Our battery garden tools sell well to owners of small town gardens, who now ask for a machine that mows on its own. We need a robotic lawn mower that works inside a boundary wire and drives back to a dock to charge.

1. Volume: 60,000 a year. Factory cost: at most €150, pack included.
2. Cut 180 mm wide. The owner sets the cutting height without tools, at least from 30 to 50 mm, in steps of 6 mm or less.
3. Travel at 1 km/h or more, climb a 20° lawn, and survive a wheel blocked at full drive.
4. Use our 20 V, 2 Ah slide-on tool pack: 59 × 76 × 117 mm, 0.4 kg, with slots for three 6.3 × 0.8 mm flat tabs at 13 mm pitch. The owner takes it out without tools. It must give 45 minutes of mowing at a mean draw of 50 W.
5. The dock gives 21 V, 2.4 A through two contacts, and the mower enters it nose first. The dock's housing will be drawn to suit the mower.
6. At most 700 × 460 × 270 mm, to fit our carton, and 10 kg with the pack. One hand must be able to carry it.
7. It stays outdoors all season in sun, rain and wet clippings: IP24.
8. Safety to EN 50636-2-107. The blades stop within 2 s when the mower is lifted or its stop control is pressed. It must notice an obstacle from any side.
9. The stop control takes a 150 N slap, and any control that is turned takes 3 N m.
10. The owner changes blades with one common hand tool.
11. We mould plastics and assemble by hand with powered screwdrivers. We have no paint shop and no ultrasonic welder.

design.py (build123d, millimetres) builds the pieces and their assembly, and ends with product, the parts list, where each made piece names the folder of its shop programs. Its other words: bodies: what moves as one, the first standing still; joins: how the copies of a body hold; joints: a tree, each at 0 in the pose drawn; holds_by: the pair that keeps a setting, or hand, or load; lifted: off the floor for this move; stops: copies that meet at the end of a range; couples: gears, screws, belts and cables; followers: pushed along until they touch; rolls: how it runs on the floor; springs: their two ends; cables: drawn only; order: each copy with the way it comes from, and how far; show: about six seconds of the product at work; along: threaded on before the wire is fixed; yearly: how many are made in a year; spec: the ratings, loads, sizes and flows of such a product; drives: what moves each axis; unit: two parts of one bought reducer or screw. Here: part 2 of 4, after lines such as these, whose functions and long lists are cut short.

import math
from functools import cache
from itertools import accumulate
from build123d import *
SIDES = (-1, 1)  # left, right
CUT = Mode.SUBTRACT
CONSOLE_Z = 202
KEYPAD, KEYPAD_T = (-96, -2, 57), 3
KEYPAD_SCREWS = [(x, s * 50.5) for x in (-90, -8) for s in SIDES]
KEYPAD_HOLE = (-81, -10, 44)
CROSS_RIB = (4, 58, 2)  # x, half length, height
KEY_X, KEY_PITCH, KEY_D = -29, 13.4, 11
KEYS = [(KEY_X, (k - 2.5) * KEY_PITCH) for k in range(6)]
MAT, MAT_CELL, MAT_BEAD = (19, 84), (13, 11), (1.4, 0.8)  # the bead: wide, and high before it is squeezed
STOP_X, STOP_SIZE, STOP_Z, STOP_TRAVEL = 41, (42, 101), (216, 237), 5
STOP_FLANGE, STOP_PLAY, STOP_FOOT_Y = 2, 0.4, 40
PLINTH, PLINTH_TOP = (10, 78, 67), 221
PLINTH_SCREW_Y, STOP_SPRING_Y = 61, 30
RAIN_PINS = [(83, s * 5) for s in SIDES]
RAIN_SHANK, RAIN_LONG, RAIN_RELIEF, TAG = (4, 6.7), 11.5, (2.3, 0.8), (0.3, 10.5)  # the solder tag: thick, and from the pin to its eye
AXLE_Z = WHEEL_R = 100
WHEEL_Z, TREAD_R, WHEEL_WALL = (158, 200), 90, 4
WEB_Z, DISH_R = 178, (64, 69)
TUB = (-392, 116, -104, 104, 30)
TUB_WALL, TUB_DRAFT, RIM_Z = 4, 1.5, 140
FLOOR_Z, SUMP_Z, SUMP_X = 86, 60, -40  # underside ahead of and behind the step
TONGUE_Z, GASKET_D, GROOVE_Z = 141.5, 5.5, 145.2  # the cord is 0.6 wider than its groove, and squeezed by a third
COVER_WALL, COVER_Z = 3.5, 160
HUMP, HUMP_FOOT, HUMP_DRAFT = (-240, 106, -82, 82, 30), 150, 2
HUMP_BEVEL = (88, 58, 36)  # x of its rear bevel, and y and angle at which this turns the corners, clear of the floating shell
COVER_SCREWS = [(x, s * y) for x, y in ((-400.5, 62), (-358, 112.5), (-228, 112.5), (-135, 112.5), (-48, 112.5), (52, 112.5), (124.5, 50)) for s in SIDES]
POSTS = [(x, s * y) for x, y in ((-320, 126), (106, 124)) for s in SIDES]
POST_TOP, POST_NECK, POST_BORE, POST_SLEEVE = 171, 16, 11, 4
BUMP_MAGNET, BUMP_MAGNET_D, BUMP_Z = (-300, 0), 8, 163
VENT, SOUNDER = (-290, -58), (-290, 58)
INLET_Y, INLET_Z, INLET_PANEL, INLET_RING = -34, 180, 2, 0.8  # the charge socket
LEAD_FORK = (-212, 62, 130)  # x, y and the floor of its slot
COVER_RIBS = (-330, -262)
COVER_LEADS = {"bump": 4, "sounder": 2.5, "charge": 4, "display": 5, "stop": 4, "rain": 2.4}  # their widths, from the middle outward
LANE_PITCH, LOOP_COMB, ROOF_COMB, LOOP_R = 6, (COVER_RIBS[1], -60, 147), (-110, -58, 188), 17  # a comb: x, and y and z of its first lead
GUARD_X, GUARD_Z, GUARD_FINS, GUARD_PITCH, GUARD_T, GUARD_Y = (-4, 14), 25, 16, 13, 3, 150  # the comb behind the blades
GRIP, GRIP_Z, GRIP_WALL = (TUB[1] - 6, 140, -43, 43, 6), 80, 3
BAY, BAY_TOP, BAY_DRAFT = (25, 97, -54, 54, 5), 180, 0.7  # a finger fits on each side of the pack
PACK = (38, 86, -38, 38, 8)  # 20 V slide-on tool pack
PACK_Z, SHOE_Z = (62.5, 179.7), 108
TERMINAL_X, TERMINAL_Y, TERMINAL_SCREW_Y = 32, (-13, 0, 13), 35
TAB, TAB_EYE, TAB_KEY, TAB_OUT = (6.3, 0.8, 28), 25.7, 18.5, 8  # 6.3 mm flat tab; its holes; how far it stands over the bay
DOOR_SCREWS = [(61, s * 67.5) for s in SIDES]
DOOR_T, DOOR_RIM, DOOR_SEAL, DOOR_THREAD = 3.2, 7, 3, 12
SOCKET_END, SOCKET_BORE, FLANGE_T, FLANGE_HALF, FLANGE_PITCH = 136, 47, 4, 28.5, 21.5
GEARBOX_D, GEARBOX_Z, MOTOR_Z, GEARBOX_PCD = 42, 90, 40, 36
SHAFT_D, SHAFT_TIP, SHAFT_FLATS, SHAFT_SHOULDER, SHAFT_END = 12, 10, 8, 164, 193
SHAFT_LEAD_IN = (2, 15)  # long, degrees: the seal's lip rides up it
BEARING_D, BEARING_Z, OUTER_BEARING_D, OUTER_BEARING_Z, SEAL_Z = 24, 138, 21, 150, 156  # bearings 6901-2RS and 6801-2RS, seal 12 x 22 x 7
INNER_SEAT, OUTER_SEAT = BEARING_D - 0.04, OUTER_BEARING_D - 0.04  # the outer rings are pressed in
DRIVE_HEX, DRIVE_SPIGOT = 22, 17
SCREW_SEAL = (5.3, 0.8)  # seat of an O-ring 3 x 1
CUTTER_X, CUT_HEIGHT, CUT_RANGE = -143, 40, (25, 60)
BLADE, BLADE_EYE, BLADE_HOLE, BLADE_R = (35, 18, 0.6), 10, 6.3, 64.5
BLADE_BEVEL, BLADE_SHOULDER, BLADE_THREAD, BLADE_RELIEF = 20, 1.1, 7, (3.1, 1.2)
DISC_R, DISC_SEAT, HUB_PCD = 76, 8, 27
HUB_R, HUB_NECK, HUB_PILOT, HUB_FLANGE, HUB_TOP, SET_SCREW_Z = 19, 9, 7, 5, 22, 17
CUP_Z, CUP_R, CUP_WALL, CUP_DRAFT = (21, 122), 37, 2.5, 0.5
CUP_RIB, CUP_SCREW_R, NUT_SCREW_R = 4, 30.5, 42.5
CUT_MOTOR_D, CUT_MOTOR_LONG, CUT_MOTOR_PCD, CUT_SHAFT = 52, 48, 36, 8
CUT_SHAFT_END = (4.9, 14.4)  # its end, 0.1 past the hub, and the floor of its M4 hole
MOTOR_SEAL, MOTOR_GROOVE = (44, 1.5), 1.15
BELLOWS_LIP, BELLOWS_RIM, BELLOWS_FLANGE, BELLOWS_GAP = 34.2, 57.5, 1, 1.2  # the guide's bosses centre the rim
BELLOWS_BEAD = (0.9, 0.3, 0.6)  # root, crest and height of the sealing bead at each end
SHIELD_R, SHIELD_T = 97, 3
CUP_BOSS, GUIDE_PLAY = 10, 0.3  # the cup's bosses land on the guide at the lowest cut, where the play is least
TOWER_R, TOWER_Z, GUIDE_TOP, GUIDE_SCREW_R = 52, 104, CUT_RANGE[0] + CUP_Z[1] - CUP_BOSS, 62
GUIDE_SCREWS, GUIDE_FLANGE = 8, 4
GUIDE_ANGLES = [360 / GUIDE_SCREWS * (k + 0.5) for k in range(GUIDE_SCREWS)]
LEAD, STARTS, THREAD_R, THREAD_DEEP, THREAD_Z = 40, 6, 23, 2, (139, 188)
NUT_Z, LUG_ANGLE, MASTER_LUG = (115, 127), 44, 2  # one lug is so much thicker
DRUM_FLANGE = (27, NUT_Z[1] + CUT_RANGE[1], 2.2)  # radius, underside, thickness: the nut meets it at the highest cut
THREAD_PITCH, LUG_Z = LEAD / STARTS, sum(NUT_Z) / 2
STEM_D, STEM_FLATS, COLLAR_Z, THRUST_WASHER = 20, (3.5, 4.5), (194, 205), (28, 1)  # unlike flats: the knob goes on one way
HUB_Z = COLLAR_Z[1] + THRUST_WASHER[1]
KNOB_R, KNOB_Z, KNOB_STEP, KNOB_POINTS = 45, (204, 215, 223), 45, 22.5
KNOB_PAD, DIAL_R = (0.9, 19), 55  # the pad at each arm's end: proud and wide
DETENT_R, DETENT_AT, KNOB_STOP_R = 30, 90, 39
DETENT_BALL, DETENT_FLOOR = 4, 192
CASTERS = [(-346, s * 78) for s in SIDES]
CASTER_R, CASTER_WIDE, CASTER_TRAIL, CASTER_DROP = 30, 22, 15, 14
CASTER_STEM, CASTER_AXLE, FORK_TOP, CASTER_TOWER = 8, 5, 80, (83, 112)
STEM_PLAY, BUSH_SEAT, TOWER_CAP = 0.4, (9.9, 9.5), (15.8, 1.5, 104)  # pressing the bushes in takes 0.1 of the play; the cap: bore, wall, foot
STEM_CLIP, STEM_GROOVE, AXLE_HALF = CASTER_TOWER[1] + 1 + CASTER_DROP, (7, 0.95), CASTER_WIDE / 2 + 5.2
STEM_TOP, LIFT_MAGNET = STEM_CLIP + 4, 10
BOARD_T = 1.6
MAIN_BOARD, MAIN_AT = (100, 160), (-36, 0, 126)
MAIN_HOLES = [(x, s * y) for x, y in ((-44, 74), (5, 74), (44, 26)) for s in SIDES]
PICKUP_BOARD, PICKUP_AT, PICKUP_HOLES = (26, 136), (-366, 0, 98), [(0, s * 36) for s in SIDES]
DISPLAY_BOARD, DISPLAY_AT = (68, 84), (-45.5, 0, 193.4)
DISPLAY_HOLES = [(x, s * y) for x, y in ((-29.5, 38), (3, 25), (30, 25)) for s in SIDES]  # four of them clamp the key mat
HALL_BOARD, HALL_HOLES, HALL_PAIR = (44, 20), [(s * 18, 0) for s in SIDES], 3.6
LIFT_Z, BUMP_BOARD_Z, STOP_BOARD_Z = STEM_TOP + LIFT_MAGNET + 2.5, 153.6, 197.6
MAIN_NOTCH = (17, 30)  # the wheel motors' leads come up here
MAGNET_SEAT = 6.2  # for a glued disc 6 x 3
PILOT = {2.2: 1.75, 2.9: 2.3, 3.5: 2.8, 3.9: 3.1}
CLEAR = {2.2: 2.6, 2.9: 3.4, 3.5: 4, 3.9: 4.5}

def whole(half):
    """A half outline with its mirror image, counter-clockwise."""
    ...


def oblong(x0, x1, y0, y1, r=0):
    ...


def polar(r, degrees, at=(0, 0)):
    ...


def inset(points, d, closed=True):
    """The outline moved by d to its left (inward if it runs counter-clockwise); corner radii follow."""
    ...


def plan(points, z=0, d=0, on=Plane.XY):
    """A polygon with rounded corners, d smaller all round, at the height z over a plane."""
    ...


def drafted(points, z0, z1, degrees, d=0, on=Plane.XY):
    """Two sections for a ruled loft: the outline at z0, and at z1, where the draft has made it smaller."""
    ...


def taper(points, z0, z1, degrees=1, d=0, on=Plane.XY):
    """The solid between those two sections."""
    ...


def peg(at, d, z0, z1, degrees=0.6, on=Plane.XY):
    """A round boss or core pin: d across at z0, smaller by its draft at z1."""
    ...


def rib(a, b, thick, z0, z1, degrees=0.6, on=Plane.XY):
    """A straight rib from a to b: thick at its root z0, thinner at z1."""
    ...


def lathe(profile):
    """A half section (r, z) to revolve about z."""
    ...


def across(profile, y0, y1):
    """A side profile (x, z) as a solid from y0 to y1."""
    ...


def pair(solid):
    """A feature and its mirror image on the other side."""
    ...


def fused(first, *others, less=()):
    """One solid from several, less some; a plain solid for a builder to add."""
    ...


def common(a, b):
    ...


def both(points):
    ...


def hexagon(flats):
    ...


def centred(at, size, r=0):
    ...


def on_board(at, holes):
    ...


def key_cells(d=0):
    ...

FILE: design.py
def make_key_mat():
    """Six hollow keys, each over a walled cell with a pip on its switch. The walls stand on the board, whose screws squeeze the bead against the plate."""
    top, board, outline = CONSOLE_Z + KEYPAD_T + 0.8, DISPLAY_AT[2] + BOARD_T, centred((KEY_X, 0), MAT, 4)
    wide, high = MAT_BEAD
    with BuildPart() as mat:
        loft(drafted(outline, board, CONSOLE_Z, 0.5), ruled=True)
        add(taper(outline, CONSOLE_Z, CONSOLE_Z + high, 20, 0.3).cut(taper(outline, CONSOLE_Z + high, CONSOLE_Z, 20, wide)))
        add([peg(at, KEY_D, CONSOLE_Z, top, 4) for at in KEYS])
        add(key_cells() + [peg(at, KEY_D - 2, CONSOLE_Z - 1, top - 1, 4) for at in KEYS], mode=CUT)
        add([peg(at, 4, top - 1, board + 5.2, 3) for at in KEYS])
    return mat.part


def stop_body(w):
    (z0, z1), outline = STOP_Z, centred((STOP_X, 0), STOP_SIZE, 7)
    body = Solid.make_loft([plan(outline, z, d).outer_wire() for z, d in ((z0 - bool(w), w), (z1 - 6.5 - w * 0.4, w + 0.4), (z1 - w, w * 0.6 + 4.6))], True)
    front = STOP_X - STOP_SIZE[0] / 2
    thumb = Solid.make_loft([plan(oblong(front - 4, front + deep + w, -half - w / 2, half + w / 2), z - w * 0.6).outer_wire() for z, deep, half in ((z1 - 10, 0, 34), (z1 + 1, 8, 37))], True)
    return body.cut(thumb)


def make_stop_button():
    """It may rock: pressed on an edge, it lands on its feet at 7 degrees, before it can wedge at 8.5, and its magnet is in the middle."""
    (z0, z1), middle, foot = STOP_Z, (STOP_X, 0), CONSOLE_Z + STOP_TRAVEL
    with BuildPart() as button:
        add(stop_body(0))
        loft(drafted(centred(middle, STOP_SIZE, 7), z0, z0 + 2.5, 2, -STOP_FLANGE), ruled=True)  # catches under the plinth
        add(stop_body(2.2).cut(rib((STOP_X - 30, 0), (STOP_X + 30, 0), 1.5, z1, z0 + 2, 0.55)), mode=CUT)  # the rib carries the hand to the magnet's boss
        add([taper(centred(at, (2.4, 8)), z0, foot, 1) for at in both([(STOP_X + s * (STOP_SIZE[0] / 2 - 0.5), STOP_FOOT_Y) for s in SIDES])])
        add([peg((STOP_X, s * STOP_SPRING_Y), 7.8, z1 - 2, z1 - 12) for s in SIDES] + [peg(middle, 10, z1 - 2, foot)])
        add([peg((STOP_X, s * STOP_SPRING_Y), 4.6, z1 - 12, z1 - 2.2) for s in SIDES], mode=CUT)
        add([peg(middle, MAGNET_SEAT, CONSOLE_Z, foot + 3.2, 0), peg(middle, 5.2, foot, z1 - 2.2)], mode=CUT)
    return button.part


def plinth_body(w):
    x0, x1, half = PLINTH
    neck = centred((STOP_X + 1, 0), (STOP_SIZE[0] + 13, STOP_SIZE[1] + 13), 11)
    body = Solid.make_loft([plan(oblong(x0, x1, -half, half, 16), CONSOLE_Z, w * 1.1).outer_wire(), plan(neck, PLINTH_TOP - w * 1.1, w * 0.7).outer_wire()], True)
    return body.cut(*pair(taper(oblong(STOP_X - 4.5, STOP_X + 4.5, PLINTH_SCREW_Y - 4, half + 9, 4), PLINTH_TOP + 1, CONSOLE_Z + 2.5 - w * 2, 1, -w - 0.3)))


def plinth_drains():
    """Rain that passes the button runs out at the back."""
    return pair(taper(oblong(PLINTH[1] - 6, PLINTH[1] + 2, 22, 28), CONSOLE_Z - 1, CONSOLE_Z + 1.5, 5))


def make_stop_plinth():
    with BuildPart() as plinth:
        add(plinth_body(0))
        add(plinth_body(2.2), mode=CUT)
        extrude(plan(centred((STOP_X, 0), STOP_SIZE, 7), PLINTH_TOP, -STOP_PLAY), 2.6, dir=(0, 0, -1), mode=CUT)
        add([peg((STOP_X, s * PLINTH_SCREW_Y), CLEAR[2.9], CONSOLE_Z, CONSOLE_Z + 3, 0) for s in SIDES] + plinth_drains(), mode=CUT)
    return plinth.part


def knob_body(w):
    """A chamfered disc with a three-armed grip; its own x points at the scale."""
    z0, z1, z2 = KNOB_Z
    body = Solid.revolve(lathe([(0, z0 - bool(w)), (KNOB_R - w, z0 - bool(w)), (KNOB_R - 0.4 - w, z1 - 2.5 - w * 0.3), (KNOB_R - 6 - w * 0.6, z2 - w), (0, z2 - w)]), 360, Axis.Z)
    return body.cut(*(peg(polar(47, 60 + 120 * k), 70 + 2 * w, z2 + 1 - w * 0.4, z1 + 1 - w, 16) for k in range(3)))


def inlay_outline():
    """The pointer's arm is the longest, so it fits its recess one way."""
    return [polar(r, 120 * k + a) + (corner,) for k, arm in enumerate((28, 24, 24)) for r, a, corner in ((arm, -240 / arm, 1.6), (arm, 240 / arm, 1.6), (8.6, 60, 12))]


def pointer_outline():
    return whole([(12, 1), (19, 1), (19, 2.6), (25, 0)])


def stem_key(d, z0, z1, degrees=0):
    """The end of the drum's stem, d larger all round."""
    return common(peg((0, 0), 10.5 + 2 * d, z0, z1, degrees), taper(oblong(-7, 7, -STEM_FLATS[0], STEM_FLATS[1]), z0, z1, degrees, -d))


def make_knob():
    z0, z1, z2 = KNOB_Z
    with BuildPart() as knob:
        add(knob_body(0))
        pad = common(peg((0, 0), 2 * (KNOB_R + KNOB_PAD[0]), z0, z1 - 2, 3), taper(centred((KNOB_R, 0), (6, KNOB_PAD[1])), z0, z1, 3))
        add([Rot(0, 0, 120 * k) * pad for k in range(3)])
        add(knob_body(2.4), mode=CUT)
        # hub, the ring that carries the cutter on the thrust washer, detent ring with eight notches and the lug that ends its turn
        add(peg((0, 0), 16, z2 - 2, HUB_Z))
        add(common(Solid.revolve(lathe([(STEM_D / 2 + 0.7, HUB_Z), (STEM_D / 2 + 2.7, HUB_Z), (STEM_D / 2 + 2.9, z2), (STEM_D / 2 + 0.5, z2)]), 360, Axis.Z), knob_body(1)))
        add(common(Solid.revolve(lathe([(DETENT_R - 1.5, z0 + 1), (DETENT_R + 1.5, z0 + 1), (DETENT_R + 1.8, z2), (DETENT_R - 1.8, z2)]), 360, Axis.Z), knob_body(1)))
        add([Rot(0, 0, DETENT_AT - KNOB_POINTS + KNOB_STEP * k) * Solid.extrude(plan([(-2.3, z0 + 0.8), (2.3, z0 + 0.8), (0, z0 + 2.9)], DETENT_R - 2.5, on=Plane.YZ), (5, 0, 0)) for k in range(8)], mode=CUT)
        add(common(taper(oblong(KNOB_STOP_R - 3, KNOB_R - 1.5, -1.5, 1.5), z2, z0, 0.5, -0.15), knob_body(1)))
        add(Rot(0, 0, -KNOB_POINTS) * stem_key(0.15, HUB_Z - 1, z1, 0.6), mode=CUT)
        add([peg((0, 0), CLEAR[3.5], z0, z2, 0), peg((0, 0), 8, z2, z1 + 2.5, 1)], mode=CUT)
        extrude(plan(inlay_outline(), z2, -0.2), 0.5, dir=(0, 0, -1), mode=CUT)
    return knob.part


def make_knob_inlay():
    with BuildPart() as inlay:
        extrude(plan(inlay_outline()), 0.5, dir=(0, 0, 1))
        extrude(plan(pointer_outline()), 0.5, dir=(0, 0, 1), mode=CUT)
    return inlay.part


# ================================================================ Chassis
def wheel_plane(side):
    """Its z runs outward along the axle."""
    return Plane((0, 0, AXLE_Z), (1, 0, 0), (0, side, 0))


def flange_screws():
    return [(a * FLANGE_PITCH, b * FLANGE_PITCH) for a in SIDES for b in SIDES]


def guide_screws():
    return [polar(GUIDE_SCREW_R, a, (CUTTER_X, 0)) for a in GUIDE_ANGLES]


def on_rim(at, d=1.5):
    """The point of the tub's wall that is nearest to a lug outside it."""
    x0, x1, y0, y1, r = TUB
    core = Vector(min(max(at[0], x0 + r), x1 - r), min(max(at[1], y0 + r), y1 - r))
    p = core + (Vector(*at) - core).normalized() * (r - d)
    return (p.X, p.Y)


def lug(at, root, r):
    """A round-ended outline that reaches from a root out round a hole."""
    way = (Vector(*at) - Vector(*root)).normalized()
    side, tip = Vector(-way.Y, way.X), Vector(*at) + way * r
    return [(p.X + s * side.X * r, p.Y + s * side.Y * r, corner) for p, s, corner in ((Vector(*root), -1, 0), (tip, -1, r - 0.4), (tip, 1, r - 0.4), (Vector(*root), 1, 0))]


def tub_body(w):
    body = taper(oblong(*TUB), RIM_Z, SUMP_Z + w, TUB_DRAFT, w)
    body = fused(body, less=[across([(-420, 40), (SUMP_X + w + 1.5, 40), (SUMP_X + w, FLOOR_Z + w), (-420, FLOOR_Z + w)], -120, 120)])
    low = [e for e in body.edges() if e.bounding_box().max.Z < FLOOR_Z + w + 0.1 and (abs(e.center().Y) > 60 or abs(e.center().X - SUMP_X) > 20)]
    return body.fillet(5 - w, [e for e in low if e.bounding_box().size.Z < 0.1])


def battery_bay(w):
    return taper(oblong(*BAY), SUMP_Z + 0.5 if w else SUMP_Z - 1, BAY_TOP + w, BAY_DRAFT, -w)


def board_posts():
    """Place, floor and top of each post that a board is screwed to, and its screw."""
    main = [(at, FLOOR_Z if at[0] < SUMP_X else SUMP_Z, MAIN_AT[2], 2.9) for at in on_board(MAIN_AT, MAIN_HOLES)]
    return main + [(at, FLOOR_Z, LIFT_Z, 2.2) for caster in CASTERS for at in on_board(caster, HALL_HOLES)]


def post_cores():
    """The posts are cored from below."""
    return [peg(at, 6.4, floor - 0.5, top - 12.5) for at, floor, top, _ in board_posts()]


def lead_fork():
    """It keeps the nose's flat leads off the cutter's cup."""
    x, y, z = LEAD_FORK
    return rib((x, y - 8), (x, y + 8), 3, FLOOR_Z + 1, z + 8).cut(taper(centred((x, y), (8, 4.8)), z + 9, z, 1))


def rear_guard():
    """A comb under the axle, where it cannot ground, and a web from each end of it toward the wheel."""
    (x0, x1), half = GUARD_X, GUARD_PITCH * (GUARD_FINS - 1) / 2
    fins = [taper(centred(((x0 + x1) / 2, GUARD_PITCH * k - half), (x1 - x0, GUARD_T)), SUMP_Z + 2, GUARD_Z) for k in range(GUARD_FINS)]
    x, top = (x0 + x1 - GUARD_T) / 2, AXLE_Z - FLANGE_HALF - 1
    web = taper(oblong(x, x + GUARD_T, GUARD_Z, top + 5), half, GUARD_Y, 0.6, on=Plane.XZ).cut(across(oblong(x0, x1, top, top + 9), -GUARD_Y - 1, -SOCKET_END + 1))
    return fins + pair(web)


def grip():
    """A pocket for four fingers, open downward behind the tail's apron: the mower is carried by its chassis."""
    pocket = taper(oblong(*GRIP), GRIP_Z - 1, RIM_Z - TUB_WALL, 0.6, GRIP_WALL + 0.6)
    return fused(taper(oblong(*GRIP), RIM_Z, GRIP_Z, 0.6), less=[pocket.cut(tub_body(0))])


def make_tub():
    inner = FLOOR_Z + TUB_WALL
    with BuildPart() as tub:
        add(tub_body(0))
        # flange, screw lugs and the arms of the shell's posts
        lugs = [lug(at, on_rim(at), 5.2) for at in COVER_SCREWS] + [lug(at, on_rim(at), 14) for at in POSTS]
        add([taper(oblong(*TUB), RIM_Z, RIM_Z - TUB_WALL, 1.5, -3), *(taper(outline, RIM_Z, RIM_Z - TUB_WALL, 1.5) for outline in lugs)])
        add([peg(at, 8.4, RIM_Z - 1, RIM_Z - 16) for at in COVER_SCREWS] + [rib(at, on_rim(at), 2, RIM_Z - 1, RIM_Z - 15) for at in COVER_SCREWS])
        webs = []
        for at in POSTS:
            a, b, c, d = lug(at, on_rim(at, 2.2), 12.8)
            for root, tip in ((a, b), (d, c)):
                end = (root[0] * 0.35 + tip[0] * 0.65, root[1] * 0.35 + tip[1] * 0.65)
                webs.append(rib(on_rim(root[:2], 2), end, 2, RIM_Z - 1, RIM_Z - 13))
        add(webs)
        add([*rear_guard(), grip()])
        # sockets of the wheel drives
        for on in map(wheel_plane, SIDES):
            add([peg((0, 0), SOCKET_BORE + 7.2, 100, SOCKET_END, on=on), *(peg(at, 9.4, 100, SOCKET_END, on=on) for at in flange_screws())])
        add(tub_body(TUB_WALL), mode=CUT)
        add(taper(oblong(*TUB), RIM_Z, TONGUE_Z, 2, 0.1).cut(taper(oblong(*TUB), TONGUE_Z, RIM_Z, 2, TUB_WALL - 0.25)))  # bites into the gasket
        # battery bay, cutter tower, caster towers, posts and floor ribs
        add([battery_bay(TUB_WALL), peg((CUTTER_X, 0), 2 * TOWER_R + 8.6, inner - 1, TOWER_Z, 1)])
        add([peg(at, 8, inner - 1, TOWER_Z + BELLOWS_GAP) for at in guide_screws()] + [rib(at, polar(TOWER_R + 2, a, (CUTTER_X, 0)), 2, inner - 1, TOWER_Z - 1) for a, at in zip(GUIDE_ANGLES, guide_screws())])
        add([peg(at, 16.6, inner - 1, CASTER_TOWER[1]) for at in CASTERS] + [peg(at, 16.4, FLOOR_Z + 1, CASTER_TOWER[0], 2) for at in CASTERS])
        add([peg(at, 10.4, floor + 2, top - 10) for at, floor, top, _ in board_posts()] + [peg(at, 2.3 * screw, top - 11, top) for at, _, top, screw in board_posts()])
        for (x, y), s in zip(CASTERS, SIDES):
            add([rib((TUB[0] + 4, y), (-315, y), 2.6, inner - 1, inner + 11), rib((x, y - s * 13), (x, s * (TUB[3] - 4.5)), 2.6, inner - 1, inner + 10.5)])
        add(lead_fork())
        add([peg(at, 6.6, inner - 1, PICKUP_AT[2]) for at in on_board(PICKUP_AT, PICKUP_HOLES)] + [peg(at, 10.5, SUMP_Z + 2, SUMP_Z + 10.5) for at in DOOR_SCREWS])
        add([rib((x, -99.5), (x, 99.5), 2.6, inner - 1, inner + 12) for x in (-315, -270, -225)] + [rib((-315, s * 45), (CUTTER_X - 29, s * 45), 2.6, inner - 1, inner + 11.5) for s in SIDES])
        add([battery_bay(0), peg((CUTTER_X, 0), 2 * TOWER_R + 1, FLOOR_Z - 1, TOWER_Z + 1, 1), *post_cores()], mode=CUT)
        # rails of the 20 V slide-on pack, and the terminal block's seat
        rail = [(BAY[0], 25.6), (31.2, 25.6), (31.2, 21.6), (33.8, 21.6), (33.8, 28.2), (BAY[0], 28.2)]
        add(pair(taper(rail, BAY_TOP + 1, SHOE_Z + 14, 0.5)) + [peg((TERMINAL_X, s * TERMINAL_SCREW_Y), 6.4, BAY_TOP + 1, BAY_TOP - 7) for s in SIDES])
        extrude(plan(centred((TERMINAL_X + 0.6, 0), (10.6, 32), 1), BAY_TOP), TUB_WALL, dir=(0, 0, 1), mode=CUT)
        holes = [peg((TERMINAL_X, s * TERMINAL_SCREW_Y), PILOT[2.9], BAY_TOP + 4, BAY_TOP - 5.5, 0) for s in SIDES]
        holes += [peg(at, PILOT[3.9], RIM_Z + 1, RIM_Z - 14.5, 0) for at in COVER_SCREWS] + [peg(at, POST_NECK, RIM_Z + 1, RIM_Z - TUB_WALL - 0.01, 0) for at in POSTS]
        holes += [peg(at, PILOT[3.5], TOWER_Z + 2, inner, 0) for at in guide_screws()] + [peg(at, 5, SUMP_Z - 1, SUMP_Z + 8, 0) for at in DOOR_SCREWS]
        holes += [peg(at, PILOT[screw], top + 1, top - 10, 0) for at, _, top, screw in board_posts()] + [peg(at, PILOT[2.9], PICKUP_AT[2], inner - 1, 0) for at in on_board(PICKUP_AT, PICKUP_HOLES)]
        for at in CASTERS:  # two bush seats with a drafted bore between them
            (z0, z1), (seat, deep) = CASTER_TOWER, BUSH_SEAT
            holes.append(fused(peg(at, seat, z0 - 1, z0 + deep, 0), peg(at, seat, z1 + 1, z1 - deep, 0), peg(at, 9.5, z0, z1 - 1)))
        for on in map(wheel_plane, SIDES):
            holes += [peg((0, 0), SOCKET_BORE, SOCKET_END + 0.01, 95, on=on), *(fused(peg(at, 4.9, SOCKET_END + 1, SOCKET_END - 17, on=on), peg(at, PILOT[3.9], SOCKET_END, 101.5, 0, on)) for at in flange_screws())]
        add(holes, mode=CUT)
    return tub.part


def make_gasket():
    """Rolled into the cover's groove, whose walls pinch it and keep it there. Drawn round, midway between the groove's floor and the tub's tongue."""
    path = plan(oblong(*TUB), (GROOVE_Z + TONGUE_Z) / 2, TUB_WALL / 2).outer_wire()
    with BuildPart() as gasket:
        sweep(Plane(path @ 0, z_dir=path % 0) * Face(Wire.make_circle(GASKET_D / 2)), path)
    return gasket.part


def cover_body(w):
    low = taper(oblong(*TUB), RIM_Z + 1 - bool(w), COVER_Z - w, 1.5, TUB_WALL + 0.6 + w)
    low = low.fillet(4 - w, max(low.faces(), key=lambda f: f.center().Z).edges())
    hump = taper(oblong(*HUMP), HUMP_FOOT, CONSOLE_Z - w, HUMP_DRAFT, w)
    x, y, turn = HUMP_BEVEL
    bevel = Pos(-0.7 * w, 0, CONSOLE_Z - 0.7 * w) * across([(-4, 4), (24, -24), (36, 4)], -90, 90)
    return fused(low, hump.cut(Pos(x, 0, 0) * bevel, *(Pos(x, s * y, 0) * Rot(0, 0, s * turn) * bevel for s in SIDES)))


def console_hole():
    x0, x1, half = KEYPAD_HOLE
    return oblong(x0, x1, -half, half, 3)


def inlet_plane():
    """On the front wall of the cover's hump; its z points out."""
    lean = math.tan(math.radians(HUMP_DRAFT))
    return Plane((HUMP[0] + (INLET_Z - HUMP_FOOT) * lean, INLET_Y, INLET_Z), (0, 1, 0), (-1, 0, lean))


def inlet_hole(out=0):
    """For the M10 x 0.75 body of an M8 panel socket; with out, the core pin that forms it."""
    return peg((INLET_Y, INLET_Z), 10.3, HUMP[0] - out, HUMP[0] + 5, 0, Plane.YZ)


def inlet_pocket(d=0):
    """The wall is thinner under the socket's nut."""
    return taper(oblong(HUMP[0] + INLET_PANEL, HUMP[0] + 9, INLET_Y - 13.5, INLET_Y + 13.5), HUMP_FOOT, INLET_Z + 12 + d, HUMP_DRAFT, -d)


def lead_comb(at, widths, root):
    """It hangs under the cover, and the leads are pressed up into its slots."""
    x, y, z = at
    slots = [taper(centred((x, y - LANE_PITCH * k), (6, d + 0.1)), z - 4, z + d / 2, 0.5) for k, d in enumerate(widths)]
    return rib((x, y + 4), (x, y - LANE_PITCH * (len(widths) - 1) - 3.6), 2.4, root, z - 3.5).cut(*slots)


def hall_places():
    """Middle, height and turn of the Hall boards that hang under the cover: collision and stop. Their sensors lie side by side across the mower."""
    return [(BUMP_MAGNET, BUMP_BOARD_Z, 90), ((STOP_X, 0), STOP_BOARD_Z, 90)]


def hall_screws(at, turn):
    return [polar(x, turn, at) for x, _ in HALL_HOLES]


def knob_ticks():
    return [KNOB_POINTS + KNOB_STEP * k for k in range(-4, 4)]

def make_cover():
    top, under = CONSOLE_Z, CONSOLE_Z - COVER_WALL
    screws = KEYPAD_SCREWS + [(STOP_X, s * PLINTH_SCREW_Y) for s in SIDES]
    knob, detent = (CUTTER_X, 0), polar(DETENT_R, DETENT_AT, (CUTTER_X, 0))
    with BuildPart() as cover:
        add([cover_body(0), taper(oblong(*TUB), RIM_Z, GROOVE_Z + COVER_WALL, 1.5, -3)])
        add([taper(lug(at, on_rim(at), 5.2), RIM_Z, RIM_Z + 3, 1.5) for at in COVER_SCREWS])
        add([cover_body(COVER_WALL), taper(oblong(*TUB), RIM_Z - 1, RIM_Z + 1, 1.5, -0.55)], mode=CUT)
        add(taper(oblong(*TUB), RIM_Z, GROOVE_Z, 1.5, -0.55).cut(taper(oblong(*TUB), GROOVE_Z, RIM_Z - 1, 1.5, TUB_WALL + 0.4)), mode=CUT)  # the gasket's groove
        # collar, detent pocket and end stop of the knob
        add([peg(knob, STEM_D + 5.8, under + 1, COLLAR_Z[0], 1), peg(knob, STEM_D + 5.8, top - 1, COLLAR_Z[1], 1), peg(detent, 8, under + 1, DETENT_FLOOR - 2), peg(detent, 7.4, top - 1, top + 2.5)])
        half = KNOB_STEP / 2
        stop = [polar(r, 180 + s * (half - math.degrees(math.asin(1.55 / r))), knob) for r, s in ((KNOB_STOP_R - 1.5, -1), (KNOB_STOP_R + 2.5, -1), (KNOB_STOP_R + 2.5, 1), (KNOB_STOP_R - 1.5, 1))]
        add(taper([*stop[:2], polar(KNOB_STOP_R + 2.5, 180, knob), *stop[2:], polar(KNOB_STOP_R - 1, 180, knob)], top - 0.5, top + 6, 0.5))
        # the rib behind the keypad; under the stop button, the springs' pegs and the bosses of its board
        x, half, high = CROSS_RIB
        add([rib((x, -half), (x, half), 2, top - 0.5, top + high, 3), *(peg((STOP_X, s * STOP_SPRING_Y), 7.8, top - 1, top + 5) for s in SIDES)])
        add([peg(hole, 5.2, top - 1, top + 2.5) for hole in hall_screws((STOP_X, 0), 90)])
        add([peg(at, 6.4, under + 1, top - 9.5) for at in screws] + [peg(at, 7.6, under + 1, top - RAIN_SHANK[1] + 0.2) for at in RAIN_PINS])
        add([peg(hole, 5.2, z + 3.5, z) for at, z, turn in hall_places() for hole in hall_screws(at, turn)])
        add([rib((x, -96.5), (x, 96.5), 1.6, COVER_Z - COVER_WALL + 0.5, COVER_Z - 9) for x in COVER_RIBS])
        widths = list(COVER_LEADS.values())
        add([lead_comb(LOOP_COMB, widths, COVER_Z - COVER_WALL + 0.5), lead_comb(ROOF_COMB, widths[3:], under + 0.5)])
        revolve(Pos(*knob) * lathe([(DIAL_R - 0.6, top + 0.1), (DIAL_R, top - 0.4), (DIAL_R + 0.6, top + 0.1)]), Axis((*knob, 0), (0, 0, 1)), mode=CUT)  # the ring round the scale
        extrude(plan(console_hole(), top, -4.3), 1, dir=(0, 0, -1), mode=CUT)  # seat of the keypad's seal
        loft(drafted(console_hole(), top, under - 2, 1, -0.1), ruled=True, mode=CUT)
        holes = [fused(peg(knob, STEM_D + 0.4, *COLLAR_Z, 0), peg(knob, STEM_D + 2, COLLAR_Z[0], COLLAR_Z[0] + 2, 25)), peg(detent, DETENT_BALL + 0.4, top + 3, DETENT_FLOOR, 0)]
        holes += [peg(at, CLEAR[3.9], RIM_Z, RIM_Z + 3, 0) for at in COVER_SCREWS] + [peg(at, PILOT[2.9], top, top - 8, 0) for at in screws]
        holes += [peg(hole, PILOT[2.2], z, z + 5.5, 0) for at, z, turn in hall_places() for hole in hall_screws(at, turn)]
        holes += [peg(at, RAIN_SHANK[0], top, top - 7, 0) for at in RAIN_PINS] + [peg((STOP_X, s * STOP_SPRING_Y), 4.4, top + 5, top) for s in SIDES]
        holes += [peg(at, d, COVER_Z, COVER_Z - COVER_WALL, 0) for at, d in ((VENT, 3), (SOUNDER, 16))]
        holes += [fused(inlet_hole(), inlet_pocket())]
        holes += [rib(polar(KNOB_R + 1.5, a, knob), polar(KNOB_R + 7.5, a, knob), 1.6, top + 0.1, top - 0.5, 5) for a in knob_ticks()]  # the height scale, 25 to 60
        add(holes, mode=CUT)
    return cover.part


def make_keypad_seal():
    with BuildPart() as seal:
        extrude(plan(console_hole(), 0, -4), 1.5, dir=(0, 0, 1))
        extrude(plan(console_hole(), 0, -0.3), 1.5, dir=(0, 0, 1), mode=CUT)
    return seal.part


def make_shell_post():
    """Buttoned into the tub's arm at z = 0; it bends when the shell meets something."""
    neck, bore, top = POST_NECK / 2, POST_BORE / 2, POST_TOP - RIM_Z
    with BuildPart() as post:
        outside = [(neck - 0.5, -TUB_WALL - 4), (neck + 2.2, -TUB_WALL - 0.8), (neck + 2.2, -TUB_WALL), (neck, -TUB_WALL), (neck, 0), (neck + 3, 0), (neck + 3, 2), (neck + 0.2, 5), (neck - 0.2, top + 2, 1)]
        under = top - POST_SLEEVE - 0.55  # the washer squeezes its floor until it meets the sleeve
        revolve(lathe(outside + [(4.9, top + 2), (4.8, top - 0.75), (2.75, top - 0.75), (2.75, under), (bore - 0.3, under), (bore, -TUB_WALL - 4)]), Axis.Z)
    return post.part


def rain_pin_profile(tail=3):
    """A nut on its M3 tail clamps a solder tag against the shoulder."""
    d, long = RAIN_SHANK
    return [(0, -RAIN_LONG), (1.1, -RAIN_LONG), (tail / 2, 0.4 - RAIN_LONG), (tail / 2, -long), (d / 2, -long), (d / 2, 0), (2.7, 0), (2.7, 1.2), (2.5, 1.6), (2, 1.8), (0, 1.8)]


def make_rain_pin():
    with BuildPart() as pin:
        revolve(lathe(rain_pin_profile()), Axis.Z)
        revolve(lathe(oblong(RAIN_RELIEF[0] / 2, 3, -RAIN_SHANK[1] - RAIN_RELIEF[1], -RAIN_SHANK[1])), Axis.Z, mode=CUT)
    return pin.part


def make_battery_door():
    top = SUMP_Z - DOOR_SEAL + 1
    with BuildPart() as door:
        loft(drafted(oblong(*BAY), top, top - DOOR_T, 3, -7), ruled=True)
        add([taper(lug(at, (at[0], at[1] * 0.8), 8), top, top - DOOR_T, 3) for at in DOOR_SCREWS] + [peg(at, 9, top, SUMP_Z) for at in DOOR_SCREWS])
        add(taper(oblong(*BAY), top, SUMP_Z + DOOR_RIM, 1.5, 0.4).cut(taper(oblong(*BAY), SUMP_Z + DOOR_RIM, top, 1.5, 2.2)))  # locates it, and keeps it flat on its seal
        add([rib((BAY[0] + 1.5, s * 22), (BAY[1] - 1.5, s * 22), 2, top, PACK_Z[0] - 0.2) for s in SIDES])  # hold the pack up
        add([peg(at, 4.5, top - DOOR_T, SUMP_Z, 0) for at in DOOR_SCREWS], mode=CUT)
    return door.part


def make_door_seal():
    with BuildPart() as seal:
        extrude(plan(oblong(*BAY), 0, -5.5), DOOR_SEAL, dir=(0, 0, 1))
        extrude(plan(oblong(*BAY), 0, -0.5), DOOR_SEAL, dir=(0, 0, 1), mode=CUT)
    return seal.part


def terminal_places():
    return [Pos(0.6, y + TAB[1] / 2, TAB_OUT - TAB[2]) * Rot(90, 0, 0) for y in TERMINAL_Y]


def make_terminal_block():
    """z = 0 is the roof of the battery bay. It is moulded over the terminals and keyed through them."""
    tab = make_battery_terminal()
    tabs = [place * tab for place in terminal_places()]
    with BuildPart() as block:
        loft(drafted(centred((0.6, 0), (15, 2 * TERMINAL_SCREW_Y + 10), 3), 0, 2.5, 3), ruled=True)
        add([taper(centred((0.6, y), (10.3, 5.6), 1), 0, -TUB_WALL, 1) for y in TERMINAL_Y] + [taper(centred((0.6, y), (10.3, 4.4), 1), 2.5, 3.5, 1) for y in TERMINAL_Y])
        add(tabs, mode=CUT)
        add([peg((0, s * TERMINAL_SCREW_Y), CLEAR[2.9], 0, 2.5, 0) for s in SIDES], mode=CUT)
    return block.part


def terminal_outline():
    half, long = TAB[0] / 2, TAB[2]
    return [(-half + 1, 0), (half - 1, 0), (half, 1.5), (half, long - 1), (half - 1, long), (-half + 1, long), (-half, long - 1), (-half, 1.5)]


def make_battery_terminal():
    """A 6.3 mm flat tab for the pack. The lead is soldered into the eye at its upper end before the block goes in."""
    with BuildPart() as tab:
        extrude(plan(terminal_outline()), TAB[1], dir=(0, 0, 1))
        with Locations((0, TAB_EYE), (0, TAB_KEY)):
            Hole(2 / 2)
    return tab.part


def make_battery_pack():
    z0, z1 = PACK_Z
    shoe = [(27.4, 25.2), (30.7, 25.2), (30.7, 21.2), (PACK[0] + 1, 21.2)]
    with BuildPart() as pack:
        extrude(plan(oblong(*PACK), z0), z1 - z0, dir=(0, 0, 1))
        fillet(pack.edges().filter_by(Plane.XY), 3)
        extrude(plan(whole(shoe), SHOE_Z), z1 - SHOE_Z, dir=(0, 0, 1))
        add(across([(PACK[0] + 1, z0 + 8), (31, z0 + 14), (31, z0 + 30), (PACK[0] + 1, z0 + 34)], -14, 14))  # release button
        for y in TERMINAL_Y:
            extrude(plan(centred((TERMINAL_X + 0.6, y), (TAB[0] + 0.6, TAB[1])), z1), 18, dir=(0, 0, -1), mode=CUT)
    return pack.part


# ================================================================ Wheel drive
def gearbox_screws():
    return [polar(GEARBOX_PCD / 2, 90 * k) for k in range(4)]


def double_d(d, flats, z0, z1, degrees=0):
    return common(peg((0, 0), d, z0, z1, degrees), taper(centred((0, 0), (d + 2, flats)), z0, z1, degrees))


def make_wheel_motor_stator():
    r = GEARBOX_D / 2
    with BuildPart() as stator:
        revolve(lathe([(0, MOTOR_Z), (r - 0.3, MOTOR_Z, 2), (r - 0.3, GEARBOX_Z), (2.55, GEARBOX_Z), (2.55, GEARBOX_Z - 7), (10.5, GEARBOX_Z - 7), (10.5, MOTOR_Z + 9), (2.55, MOTOR_Z + 9), (2.55, MOTOR_Z + 2), (0, MOTOR_Z + 2)]), Axis.Z)
    return stator.part


def make_wheel_motor_rotor():
    with BuildPart() as rotor:
        revolve(lathe([(0, MOTOR_Z + 2.1), (2.5, MOTOR_Z + 2.1), (2.5, MOTOR_Z + 10), (10, MOTOR_Z + 10), (10, GEARBOX_Z - 8), (2.5, GEARBOX_Z - 8), (2.5, GEARBOX_Z + 2), (4, GEARBOX_Z + 2), (4, GEARBOX_Z + 9), (0, GEARBOX_Z + 9)]), Axis.Z)
    return rotor.part


def make_gearbox_ring():
    r = GEARBOX_D / 2
    with BuildPart() as housing:
        revolve(lathe([(17.2, GEARBOX_Z), (r, GEARBOX_Z), (r, SOCKET_END - 0.5), (r - 0.5, SOCKET_END), (11.95, SOCKET_END), (11.95, BEARING_Z), (9.5, BEARING_Z), (9.5, SOCKET_END - 1), (7.05, SOCKET_END - 1), (7.05, SOCKET_END - 8), (17.2, SOCKET_END - 8)]), Axis.Z)
        add([peg(at, 3, SOCKET_END, SOCKET_END - 7.5, 0) for at in gearbox_screws()], mode=CUT)
    return housing.part


def make_gearbox_output():
    """The wheel's shaft and three planetary stages, drawn as one body at their pitch circles."""
    land = SHAFT_SHOULDER - SHAFT_LEAD_IN[0]
    with BuildPart() as output:
        for stage in range(3):
            z = GEARBOX_Z + 2 + 12 * stage
            add([peg(polar(10.6, 120 * k + 40 * stage), 12.4, z, z + 8, 0) for k in range(3)] + [peg((0, 0), 31, z + 8, z + 11.9, 0)])
            if stage:
                add(peg((0, 0), 8, z - 0.5, z + 8, 0))
        add([peg((0, 0), 14, SOCKET_END - 9, BEARING_Z, 0), peg((0, 0), SHAFT_D, BEARING_Z, land, 0), peg((0, 0), SHAFT_D, land, SHAFT_SHOULDER, SHAFT_LEAD_IN[1])])
        add([double_d(SHAFT_TIP - 0.05, SHAFT_FLATS, SHAFT_SHOULDER, WEB_Z - 1), peg((0, 0), 8, WEB_Z - 1, SHAFT_END, 0)])
    return output.part


def make_motor_flange():
    """Its two bearings take the wheel's load and its tilt off the gearbox."""
    z, top, nose_end = SOCKET_END, SOCKET_END + FLANGE_T, SEAL_Z + 7.4
    with BuildPart() as flange:
        loft(drafted(centred((0, 0), (2 * FLANGE_HALF,) * 2, FLANGE_HALF - FLANGE_PITCH), z, top, 1.5), ruled=True)
        add([peg((0, 0), 29.6, top, nose_end), peg((0, 0), SOCKET_BORE - 0.3, z, z - 4, 1.5)])
        add([rib(polar(13.5, a), polar(25, a), 2.4, top, top + 12, 1) for a in (45, 135, 225, 315)])
        pilot = [(0, z - 4), (GEARBOX_D / 2 + 0.5, z - 4), (GEARBOX_D / 2 + 0.1, z - 3.4), (GEARBOX_D / 2 + 0.05, z)]
        inner, outer = INNER_SEAT / 2, OUTER_SEAT / 2
        seats = [(inner + 0.3, z), (inner, z + 0.5), (inner, BEARING_Z + 6), (outer + 0.4, BEARING_Z + 6), (outer + 0.3, OUTER_BEARING_Z - 1), (outer, OUTER_BEARING_Z - 0.5), (outer, OUTER_BEARING_Z + 5)]
        revolve(lathe(pilot + seats + [(9.3, OUTER_BEARING_Z + 5), (9.3, SEAL_Z), (11, SEAL_Z), (11, nose_end - 0.4), (11.3, nose_end), (0, nose_end)]), Axis.Z, mode=CUT)
        revolve(lathe(oblong(SOCKET_BORE / 2 + 0.1, SOCKET_BORE / 2 + 2.9, z, z + 1.55)), Axis.Z, mode=CUT)  # O-ring 48 x 2
        add([fused(peg(at, 3.4, z, top, 0), peg(at, SCREW_SEAL[0], z, z + SCREW_SEAL[1], 0)) for at in gearbox_screws()] + [peg(at, CLEAR[3.9], z, top, 0) for at in flange_screws()], mode=CUT)
    return flange.part


def drive_hub_bore(z0, z1):
    return double_d(SHAFT_TIP + 0.1, SHAFT_FLATS + 0.15, z0, z1)


def drive_hub_outline():
    return [(*p, 1.5) for p in hexagon(DRIVE_HEX)]


def make_drive_hub():
    shoulder = WEB_Z - WHEEL_WALL
    with BuildPart() as hub:
        extrude(plan(drive_hub_outline(), SHAFT_SHOULDER), shoulder - SHAFT_SHOULDER, dir=(0, 0, 1))
        add(peg((0, 0), DRIVE_SPIGOT, shoulder, WEB_Z, 0))  # takes the nut's load past the plastic
        add(drive_hub_bore(SHAFT_SHOULDER, WEB_Z), mode=CUT)
    return hub.part


# ================================================================ Casters: the swivel is their own z, and the wheel trails along x
def make_caster_fork():
    gap, crown = CASTER_WIDE / 2 + 1.2, 2 * CASTER_R + 3
    leg = [(-11, crown + 3.5), (CASTER_TRAIL + 9, crown + 3.5), (CASTER_TRAIL + 7.5, CASTER_R - 7.5, 7), (CASTER_TRAIL - 5, CASTER_R - 7.5, 7), (-10.8, crown - 3)]
    with BuildPart() as fork:
        add(common(across(leg, -20, 20), taper(oblong(-20, 40, -gap - 4.2, gap + 4.2), crown + 3.5, 15, 0.5)))
        add(taper(oblong(-20, 40, -gap - 0.3, gap + 0.3), 15, crown, 0.5), mode=CUT)
        add([peg((0, 0), 15, crown + 3, FORK_TOP), *(rib((0, 0), (17, s * 10), 2.4, crown + 3, FORK_TOP - 6, 1) for s in SIDES)])
        revolve(lathe(stem_profile()), Axis.Z, mode=CUT)  # it is moulded over the stem's knurl
        add(peg((CASTER_TRAIL, CASTER_R), CASTER_AXLE - 0.12, -20, 20, 0, Plane.XZ), mode=CUT)
    return fork.part


def make_caster_wheel():
    half, bore = CASTER_WIDE / 2, CASTER_AXLE / 2 + 0.07
    side = [(bore, 0), (bore + 0.12, half + 0.9), (bore + 2.6, half + 0.9), (bore + 3, 1.4, 1), (CASTER_R - 3.8, 1.4, 1), (CASTER_R - 3.5, half), (CASTER_R - 1, half, 1), (CASTER_R, 4, 20)]
    with BuildPart() as wheel:
        revolve(lathe(side + [(CASTER_R + 0.05, 0)] + [(r, -z, *c) for r, z, *c in side[:0:-1]]), Axis.Z)
        add([rib(polar(bore + 2, 60 * k), polar(CASTER_R - 2.5, 60 * k), 1.8, 0, s * (half - 2)) for k in range(6) for s in SIDES])
    return wheel.part


def stem_profile():
    r, journal, foot = CASTER_STEM / 2 - 0.03, (CASTER_STEM - STEM_PLAY) / 2, 2 * CASTER_R + 6.5
    return [(0, foot), (r - 0.6, foot), (r, foot + 1), (r, FORK_TOP), (6.2, FORK_TOP), (6.2, FORK_TOP + 2), (journal, FORK_TOP + 2), (journal, STEM_TOP - 0.6), (journal - 0.4, STEM_TOP), (0, STEM_TOP)]


def make_caster_stem():
    """Stainless, so that it neither rusts fast in its bushes nor carries the magnet's field."""
    with BuildPart() as stem:
        revolve(lathe(stem_profile()), Axis.Z)
        revolve(lathe(oblong(STEM_GROOVE[0] / 2, 5, STEM_CLIP, STEM_CLIP + STEM_GROOVE[1])), Axis.Z, mode=CUT)  # E-clip DIN 6799 7
    return stem.part


def make_tower_cap():
    """Stretched over the tower, it keeps out the water that comes up the stem. The Hall board holds it down."""
    bore, wall, foot = TOWER_CAP
    with BuildPart() as cap:
        r = bore / 2
        revolve(lathe([(r + 0.4, foot), (r + wall + 0.1, foot), (r + wall, LIFT_Z, 2), (0, LIFT_Z), (0, LIFT_Z - wall), (r, LIFT_Z - wall, 0.5), (r, foot + 1)]), Axis.Z)
    return cap.part


def axle_profile():
    r = CASTER_AXLE / 2 - 0.03
    return [(0, -AXLE_HALF - 1.6), (3.9, -AXLE_HALF - 1.6), (4.2, -AXLE_HALF - 1.2), (4.2, -AXLE_HALF), (r, -AXLE_HALF), (r, AXLE_HALF + 2.3), (r - 0.5, AXLE_HALF + 3), (0, AXLE_HALF + 3)]


def make_caster_axle():
    with BuildPart() as axle:
        revolve(lathe(axle_profile()), Axis.Z)
        revolve(lathe(oblong(2, 3, AXLE_HALF, AXLE_HALF + 0.75)), Axis.Z, mode=CUT)  # E-clip DIN 6799 4
    return axle.part


# ================================================================ Cutter and height unit
def three(r, first=0):
    return [polar(r, first + 120 * k) for k in range(3)]


def blade_outline():
    long, wide, _ = BLADE
    return oblong(-BLADE_EYE, long - BLADE_EYE, -wide / 2, wide / 2, 0.5)


def make_blade():
    _, wide, thick = BLADE
    run = thick / math.tan(math.radians(BLADE_BEVEL))
    with BuildPart() as blade:
        extrude(plan(blade_outline()), thick, dir=(0, 0, 1))
        Hole(BLADE_HOLE / 2)
        for s in SIDES:  # both edges cut, as the disc runs either way
            extrude(plan([(s * wide / 2, 0), (s * wide / 2, thick), (s * (wide / 2 - run), thick)], -20, on=Plane.YZ), 60, dir=(1, 0, 0), mode=CUT)
    return blade.part


def blade_screw_profile(shank=4):
    """Head, the shoulder that the blade swings on, and the M4 shank."""
    tip = BLADE_SHOULDER + BLADE_THREAD
    return [(0, -3), (4, -3), (5, -1.8), (5, 0), (3, 0), (3, BLADE_SHOULDER), (shank / 2, BLADE_SHOULDER), (shank / 2, tip - 0.4), (1.5, tip), (0, tip)]


def make_blade_screw():
    with BuildPart() as screw:
        revolve(lathe(blade_screw_profile()), Axis.Z)
        revolve(lathe(oblong(BLADE_RELIEF[0] / 2, 3, BLADE_SHOULDER, BLADE_SHOULDER + BLADE_RELIEF[1])), Axis.Z, mode=CUT)
        extrude(plan(hexagon(3), -3), 2, dir=(0, 0, 1), mode=CUT)  # 3 mm hexagon key
    return screw.part


def make_cutting_disc():
    seat = DISC_SEAT
    with BuildPart() as disc:
        revolve(lathe([(7.1, seat - 3), (30, seat - 3), (48, 3), (DISC_R, 3, 2), (DISC_R + 0.2, 9), (DISC_R - 2, 9), (DISC_R - 2.3, 5.8), (48, 5.8), (30, seat), (7.1, seat)]), Axis.Z)
        revolve(lathe([(23, seat - 1), (25.4, seat - 1), (25.1, seat + 7.5), (23.3, seat + 7.5)]), Axis.Z)  # labyrinth with the shield
        add([peg(at, 11, 4, BLADE_SHOULDER, 3) for at in three(BLADE_R)] + [peg(at, 10.4, 4, 10) for at in three(BLADE_R)])
        add([rib(polar(36, 120 * k), polar(BLADE_R - 3, 120 * k), 2, 5, 9.5) for k in range(3)])
        add([peg(at, 5, 0, 10, 0) for at in three(BLADE_R)] + [peg(at, 4.5, 0, seat, 0) for at in three(HUB_PCD / 2, 60)], mode=CUT)
    return disc.part


def make_cutter_hub():
    seat = DISC_SEAT
    with BuildPart() as hub:
        bore = CUT_SHAFT / 2
        revolve(lathe([(bore, seat - 3), (HUB_PILOT - 0.4, seat - 3), (HUB_PILOT, seat - 2.6), (HUB_PILOT, seat), (HUB_R, seat), (HUB_R, seat + HUB_FLANGE), (HUB_NECK, seat + HUB_FLANGE), (HUB_NECK, HUB_TOP - 0.4), (HUB_NECK - 0.4, HUB_TOP), (bore + 0.4, HUB_TOP), (bore, HUB_TOP - 0.4)]), Axis.Z)
        add([peg(at, 4, seat, seat + HUB_FLANGE, 0) for at in three(HUB_PCD / 2, 60)] + [peg((0, SET_SCREW_Z), 4, 0, HUB_NECK + 1, 0, Plane.YZ)], mode=CUT)
    return hub.part


def make_cutter_motor_stator():
    z, r = CUP_Z[0] + 3, CUT_MOTOR_D / 2
    top = z + CUT_MOTOR_LONG
    with BuildPart() as stator:
        revolve(lathe([(5.5, z - 1.2), (10.9, z - 1.2), (10.9, z), (r, z, 1.5), (r, top - 3, 2), (13, top - 3), (13, top, 1), (0, top), (0, top - 1.5), (4.05, top - 1.5), (4.05, top - 11), (14, top - 11), (14, z + 8), (4.05, z + 8), (4.05, z), (5.5, z)]), Axis.Z)
        add([peg(at, 4, z, z + 7, 0) for at in three(CUT_MOTOR_PCD / 2, 60)], mode=CUT)
    return stator.part


def make_cutter_motor_rotor():
    z, r, end = CUP_Z[0] + 3, CUT_SHAFT / 2 - 0.01, CUT_SHAFT_END[0]
    top = z + CUT_MOTOR_LONG
    with BuildPart() as rotor:
        revolve(lathe([(0, end), (r - 0.3, end), (r, end + 0.3), (r, HUB_TOP), (5, HUB_TOP), (5, z - 0.2), (r, z - 0.2), (r, z + 8.5), (13.5, z + 8.5), (13.5, top - 11.5), (r, top - 11.5), (r, top - 1.6), (0, top - 1.6)]), Axis.Z)
        add(across(oblong(CUT_SHAFT / 2 - 0.5, r + 1, 0, HUB_TOP - 1.5), -5, 5), mode=CUT)  # flat for the set screw
        add(peg((0, 0), 4, *CUT_SHAFT_END, 0), mode=CUT)  # its screw clamps a washer that keeps the hub on, and carries no torque
    return rotor.part


def cup_body(w):
    return peg((0, 0), 2 * (CUP_R - w), CUP_Z[1], CUP_Z[0] + 3 * bool(w), CUP_DRAFT)


def cup_notch(d=0):
    """The motor's leads leave here."""
    return taper(oblong(CUP_R - 6, CUP_R + 3, -6, 6), CUP_Z[1] + 1, CUP_Z[1] - 18 - d, 3, -d)


def make_motor_cup():
    z0, z1 = CUP_Z
    with BuildPart() as cup:
        add(cup_body(0))
        add([Rot(0, 0, 60 + 120 * k) * taper(oblong(CUP_R - 2, CUP_R + 3.8, -CUP_RIB / 2, CUP_RIB / 2), z1, z0 + 21, CUP_DRAFT, -0.2) for k in range(3)])  # run in the guide
        add([peg(at, 6.6, z1, z1 - CUP_BOSS) for at in three(NUT_SCREW_R, 60)])
        add(cup_body(CUP_WALL).cut(*(peg(at, 7.4, z0, z0 + 13) for at in three(CUP_SCREW_R))), mode=CUT)
        bore, cord = MOTOR_SEAL
        revolve(lathe(oblong(bore / 2 - 0.3, bore / 2 + cord + 0.3, z0 + 3 - MOTOR_GROOVE, z0 + 3)), Axis.Z, mode=CUT)  # O-ring round the pilot and the screws
        holes = [peg((0, 0), 22, z0, z0 + 3, 0), cup_notch(), *(peg(at, 4.5, z0, z0 + 3, 0) for at in three(CUT_MOTOR_PCD / 2, 60))]
        add(holes + [peg(at, PILOT[3.5], z0, z0 + 11.5, 0) for at in three(CUP_SCREW_R)] + [peg(at, PILOT[2.9], z1, z1 - 8.5, 0) for at in three(NUT_SCREW_R, 60)], mode=CUT)
    return cup.part


def helix(section, first, last, z, count=6):
    """A piece of right-hand thread: the section (r, z) carried from one angle to another."""
    angles = [first + (last - first) * k / count for k in range(count + 1)]
    return Solid.make_loft([Wire.make_polygon([(*polar(r, a), z + dz + LEAD * a / 360) for r, dz in section]) for a in angles])


def make_height_nut():
    z0, z1 = NUT_Z
    bore, plate = THREAD_R + THREAD_DEEP + 0.3, CUP_Z[1]
    tooth = [(bore + 0.5, -2.3), (THREAD_R + 0.3, -0.9), (THREAD_R + 0.3, 0.9), (bore + 0.5, 2.3)]
    with BuildPart() as nut:
        add([peg((0, 0), 2 * CUP_R, plate, plate + 2.5, 2), *(taper(lug(at, (at[0] * 0.7, at[1] * 0.7), 4.5), plate, plate + 2.5, 2) for at in three(NUT_SCREW_R, 60))])
        add([peg((0, 0), 2 * bore + 5, plate, z0, 1), peg((0, 0), 2 * bore + 5, plate, z1, 1), *(rib(polar(bore + 1, 60 + 120 * k), polar(CUP_R - CUP_WALL - 0.25, 60 + 120 * k), 2, plate, plate - 4, 1) for k in range(3))])
        add([fused(peg((0, 0), 2 * bore + 0.12, z0, LUG_Z), peg((0, 0), 2 * bore + 0.12, z1, LUG_Z)), *(peg(at, CLEAR[2.9], plate, z1, 0) for at in three(NUT_SCREW_R, 60))], mode=CUT)
        one = helix(tooth, -LUG_ANGLE / 2, LUG_ANGLE / 2, LUG_Z)
        master = helix([(r, z + MASTER_LUG * (z > 0)) for r, z in tooth], -LUG_ANGLE / 2, LUG_ANGLE / 4, LUG_Z)
        add([master, *(Rot(0, 0, 360 / STARTS * k) * one for k in range(1, STARTS))])
    return nut.part


def make_height_drum():
    """A six-start thread, interrupted where its mould parts. One start is left out: only there does the nut's master lug enter, which times the scale."""
    (z0, z1), top, crest = THREAD_Z, COLLAR_Z[0] - 0.3, THREAD_R + THREAD_DEEP
    groove, stem, (rim, stop, thick) = sum(COLLAR_Z) / 2, STEM_D / 2, DRUM_FLANGE
    tooth = [(THREAD_R - 0.5, -2.35), (crest, -0.95), (crest, 0.95), (THREAD_R - 0.5, 2.35)]
    with BuildPart() as drum:
        outside = [(THREAD_R - 0.5, z0 - 1), (THREAD_R - 0.1, z0 - 0.5), (THREAD_R, top - 0.8, 1), (stem + 2.5, top), (stem, top), (stem, groove - 1.4), (stem - 1.4, groove - 1.4), (stem - 1.4, groove + 1.4), (stem, groove + 1.4), (stem, HUB_Z - 0.5), (stem - 0.3, HUB_Z - 0.2), (0, HUB_Z - 0.2)]
        revolve(lathe(outside + [(0, HUB_Z - 4.2), (6.4, HUB_Z - 4.2), (6.7, top - 2.5), (THREAD_R - 2.9, top - 2.5, 1), (THREAD_R - 2.1, z0 - 1)]), Axis.Z)
        revolve(lathe([(THREAD_R - 1, stop - 0.1), (rim, stop + 0.05), (rim, stop + thick), (THREAD_R - 1, stop + thick + 0.15)]), Axis.Z)
        add(stem_key(0, HUB_Z - 1, KNOB_Z[1]))
        add(peg((0, 0), PILOT[3.5], KNOB_Z[1], HUB_Z - 2.3, 0), mode=CUT)
        turn, bounds = helix(tooth, 15, 165, CUT_HEIGHT + LUG_Z + THREAD_PITCH / 2, 15), Solid.extrude(plan(oblong(-THREAD_R + 1.8, THREAD_R - 1.8, 0, 30), z0), (0, 0, z1 - z0))
        teeth = [(k, s) for k in range(-6, 4) for s in ((Pos(0, 0, k * THREAD_PITCH) * turn) & bounds or Compound()).solids() if s.volume > 40]
        add([Rot(0, 0, 180 * half) * tooth for half in (0, 1) for k, tooth in teeth if (k - half * STARTS // 2) % STARTS])
    return drum.part


def guide_body(w, z0, z1, degrees):
    """The room for the cup and its ribs, w larger at z0. It is drafted the same way as the cup, so the two cannot wedge."""
    less = CUP_BOSS * math.tan(math.radians(CUP_DRAFT)) - GUIDE_PLAY / 2 - w
    slots = [Rot(0, 0, 60 + 120 * k) * taper(oblong(CUP_R - 3, CUP_R + 4.1, -CUP_RIB / 2, CUP_RIB / 2), z0, z1, degrees, less - 0.2) for k in range(3)]
    return fused(peg((0, 0), 2 * (CUP_R - less) + 0.1, z0, z1, degrees), *slots)


def make_cup_guide():
    z = TOWER_Z + BELLOWS_GAP
    with BuildPart() as guide:
        add([peg((0, 0), 2 * TOWER_R + 9, z, z + GUIDE_FLANGE, 2), *(taper(lug(polar(GUIDE_SCREW_R, a), polar(TOWER_R, a), 5.5), z, z + GUIDE_FLANGE, 2) for a in GUIDE_ANGLES)])
        add([guide_body(2.8, z + 1, GUIDE_TOP, 0.6), *(rib(polar(CUP_R + 1.5, a), polar(TOWER_R + 2, a), 2, z + 2, z + 15) for a in (0, 120, 240))])
        add([guide_body(0, GUIDE_TOP + 0.1, z - 0.1, CUP_DRAFT + 0.05), *(peg(polar(GUIDE_SCREW_R, a), CLEAR[3.5], z, z + GUIDE_FLANGE, 0) for a in GUIDE_ANGLES)], mode=CUT)
    return guide.part


def bellows_line():
    """The middle of its wall (r, z), from the cuff through three folds to the flange."""
    z0, top, cuff = CUP_Z[0], TOWER_Z - CUT_HEIGHT, CUP_R - 0.4
    step = (top - z0 - 10) / 6
    return [(cuff, z0 - BELLOWS_GAP), (cuff, z0 + 7), (43, z0 + 10), *((50 - 7 * (k % 2), z0 + 10 + step * (k + 1)) for k in range(5)), (44, top + BELLOWS_FLANGE / 2)]


def make_bellows():
    """Its flange is clamped under the guide, its lip between the cup and the shield. Only a narrow bead on each is squeezed."""
    line, top = bellows_line(), TOWER_Z - CUT_HEIGHT
    (cuff, foot), (root, crest, high) = line[0], BELLOWS_BEAD
    with BuildPart() as bellows:
        revolve(lathe(inset(line, -0.6, False) + inset(line, 0.6, False)[::-1]), Axis.Z)
        revolve(lathe(oblong(43, BELLOWS_RIM, top, top + BELLOWS_FLANGE)), Axis.Z)
        revolve(lathe(oblong(BELLOWS_LIP, cuff + 0.6, foot, foot + BELLOWS_FLANGE)), Axis.Z)
        for r, z in ((TOWER_R + 2, top + BELLOWS_FLANGE), (BELLOWS_LIP + 0.8, foot + BELLOWS_FLANGE)):
            revolve(lathe([(r - root / 2, z), (r + root / 2, z), (r + crest / 2, z + high), (r - crest / 2, z + high)]), Axis.Z)
    return bellows.part


def make_blade_shield():
    top, t = CUP_Z[0], SHIELD_T
    with BuildPart() as shield:
        revolve(lathe([(23.2, top), (SHIELD_R - 9, top, 8), (SHIELD_R, 4), (SHIELD_R - t * 1.1, 4), (SHIELD_R - 9 - t * 0.62, top - t, 8 - t), (23.2, top - t)]), Axis.Z)
        revolve(lathe([(36, top - 1), (38, top - 1), (37.8, top - 10), (36.3, top - 10)]), Axis.Z)  # labyrinth with the disc
        add([rib(polar(37, 30 + 60 * k), polar(SHIELD_R - 7.5, 30 + 60 * k), 1.8, top - 1.5, top - 6.5, 1) for k in range(6)])
        revolve(lathe(oblong(BELLOWS_LIP - 0.5, CUP_R + 0.8, top - BELLOWS_GAP, top)), Axis.Z, mode=CUT)  # seat of the bellows' lip
        add([peg(at, CLEAR[3.5], top, top - t, 0) for at in three(CUP_SCREW_R)], mode=CUT)
    return shield.part


# ================================================================ Circuit boards, bare, and the display
def board_outline(size, notch=None):
    x, y = size[0] / 2, size[1] / 2
    bay = [(x, -notch[1] / 2, 1), (x - notch[0], -notch[1] / 2, 2), (x - notch[0], notch[1] / 2, 2), (x, notch[1] / 2, 1)] if notch else []
    return [(-x, -y, 2), (x, -y, 2), *bay, (x, y, 2), (-x, y, 2)]


def bare_board(size, holes, hole_d, notch=None):
    with BuildPart() as board:
        extrude(plan(board_outline(size, notch)), BOARD_T, dir=(0, 0, 1))
        with Locations(*holes):
            Hole(hole_d / 2)
    return board.part


def make_main_board():
    return bare_board(MAIN_BOARD, MAIN_HOLES, 3.2, MAIN_NOTCH)


def make_pickup_board():
    return bare_board(PICKUP_BOARD, PICKUP_HOLES, 3.2)


def make_display_board():
    return bare_board(DISPLAY_BOARD, DISPLAY_HOLES, 2.7)


def make_hall_board():
    return bare_board(HALL_BOARD, HALL_HOLES, 2.7)
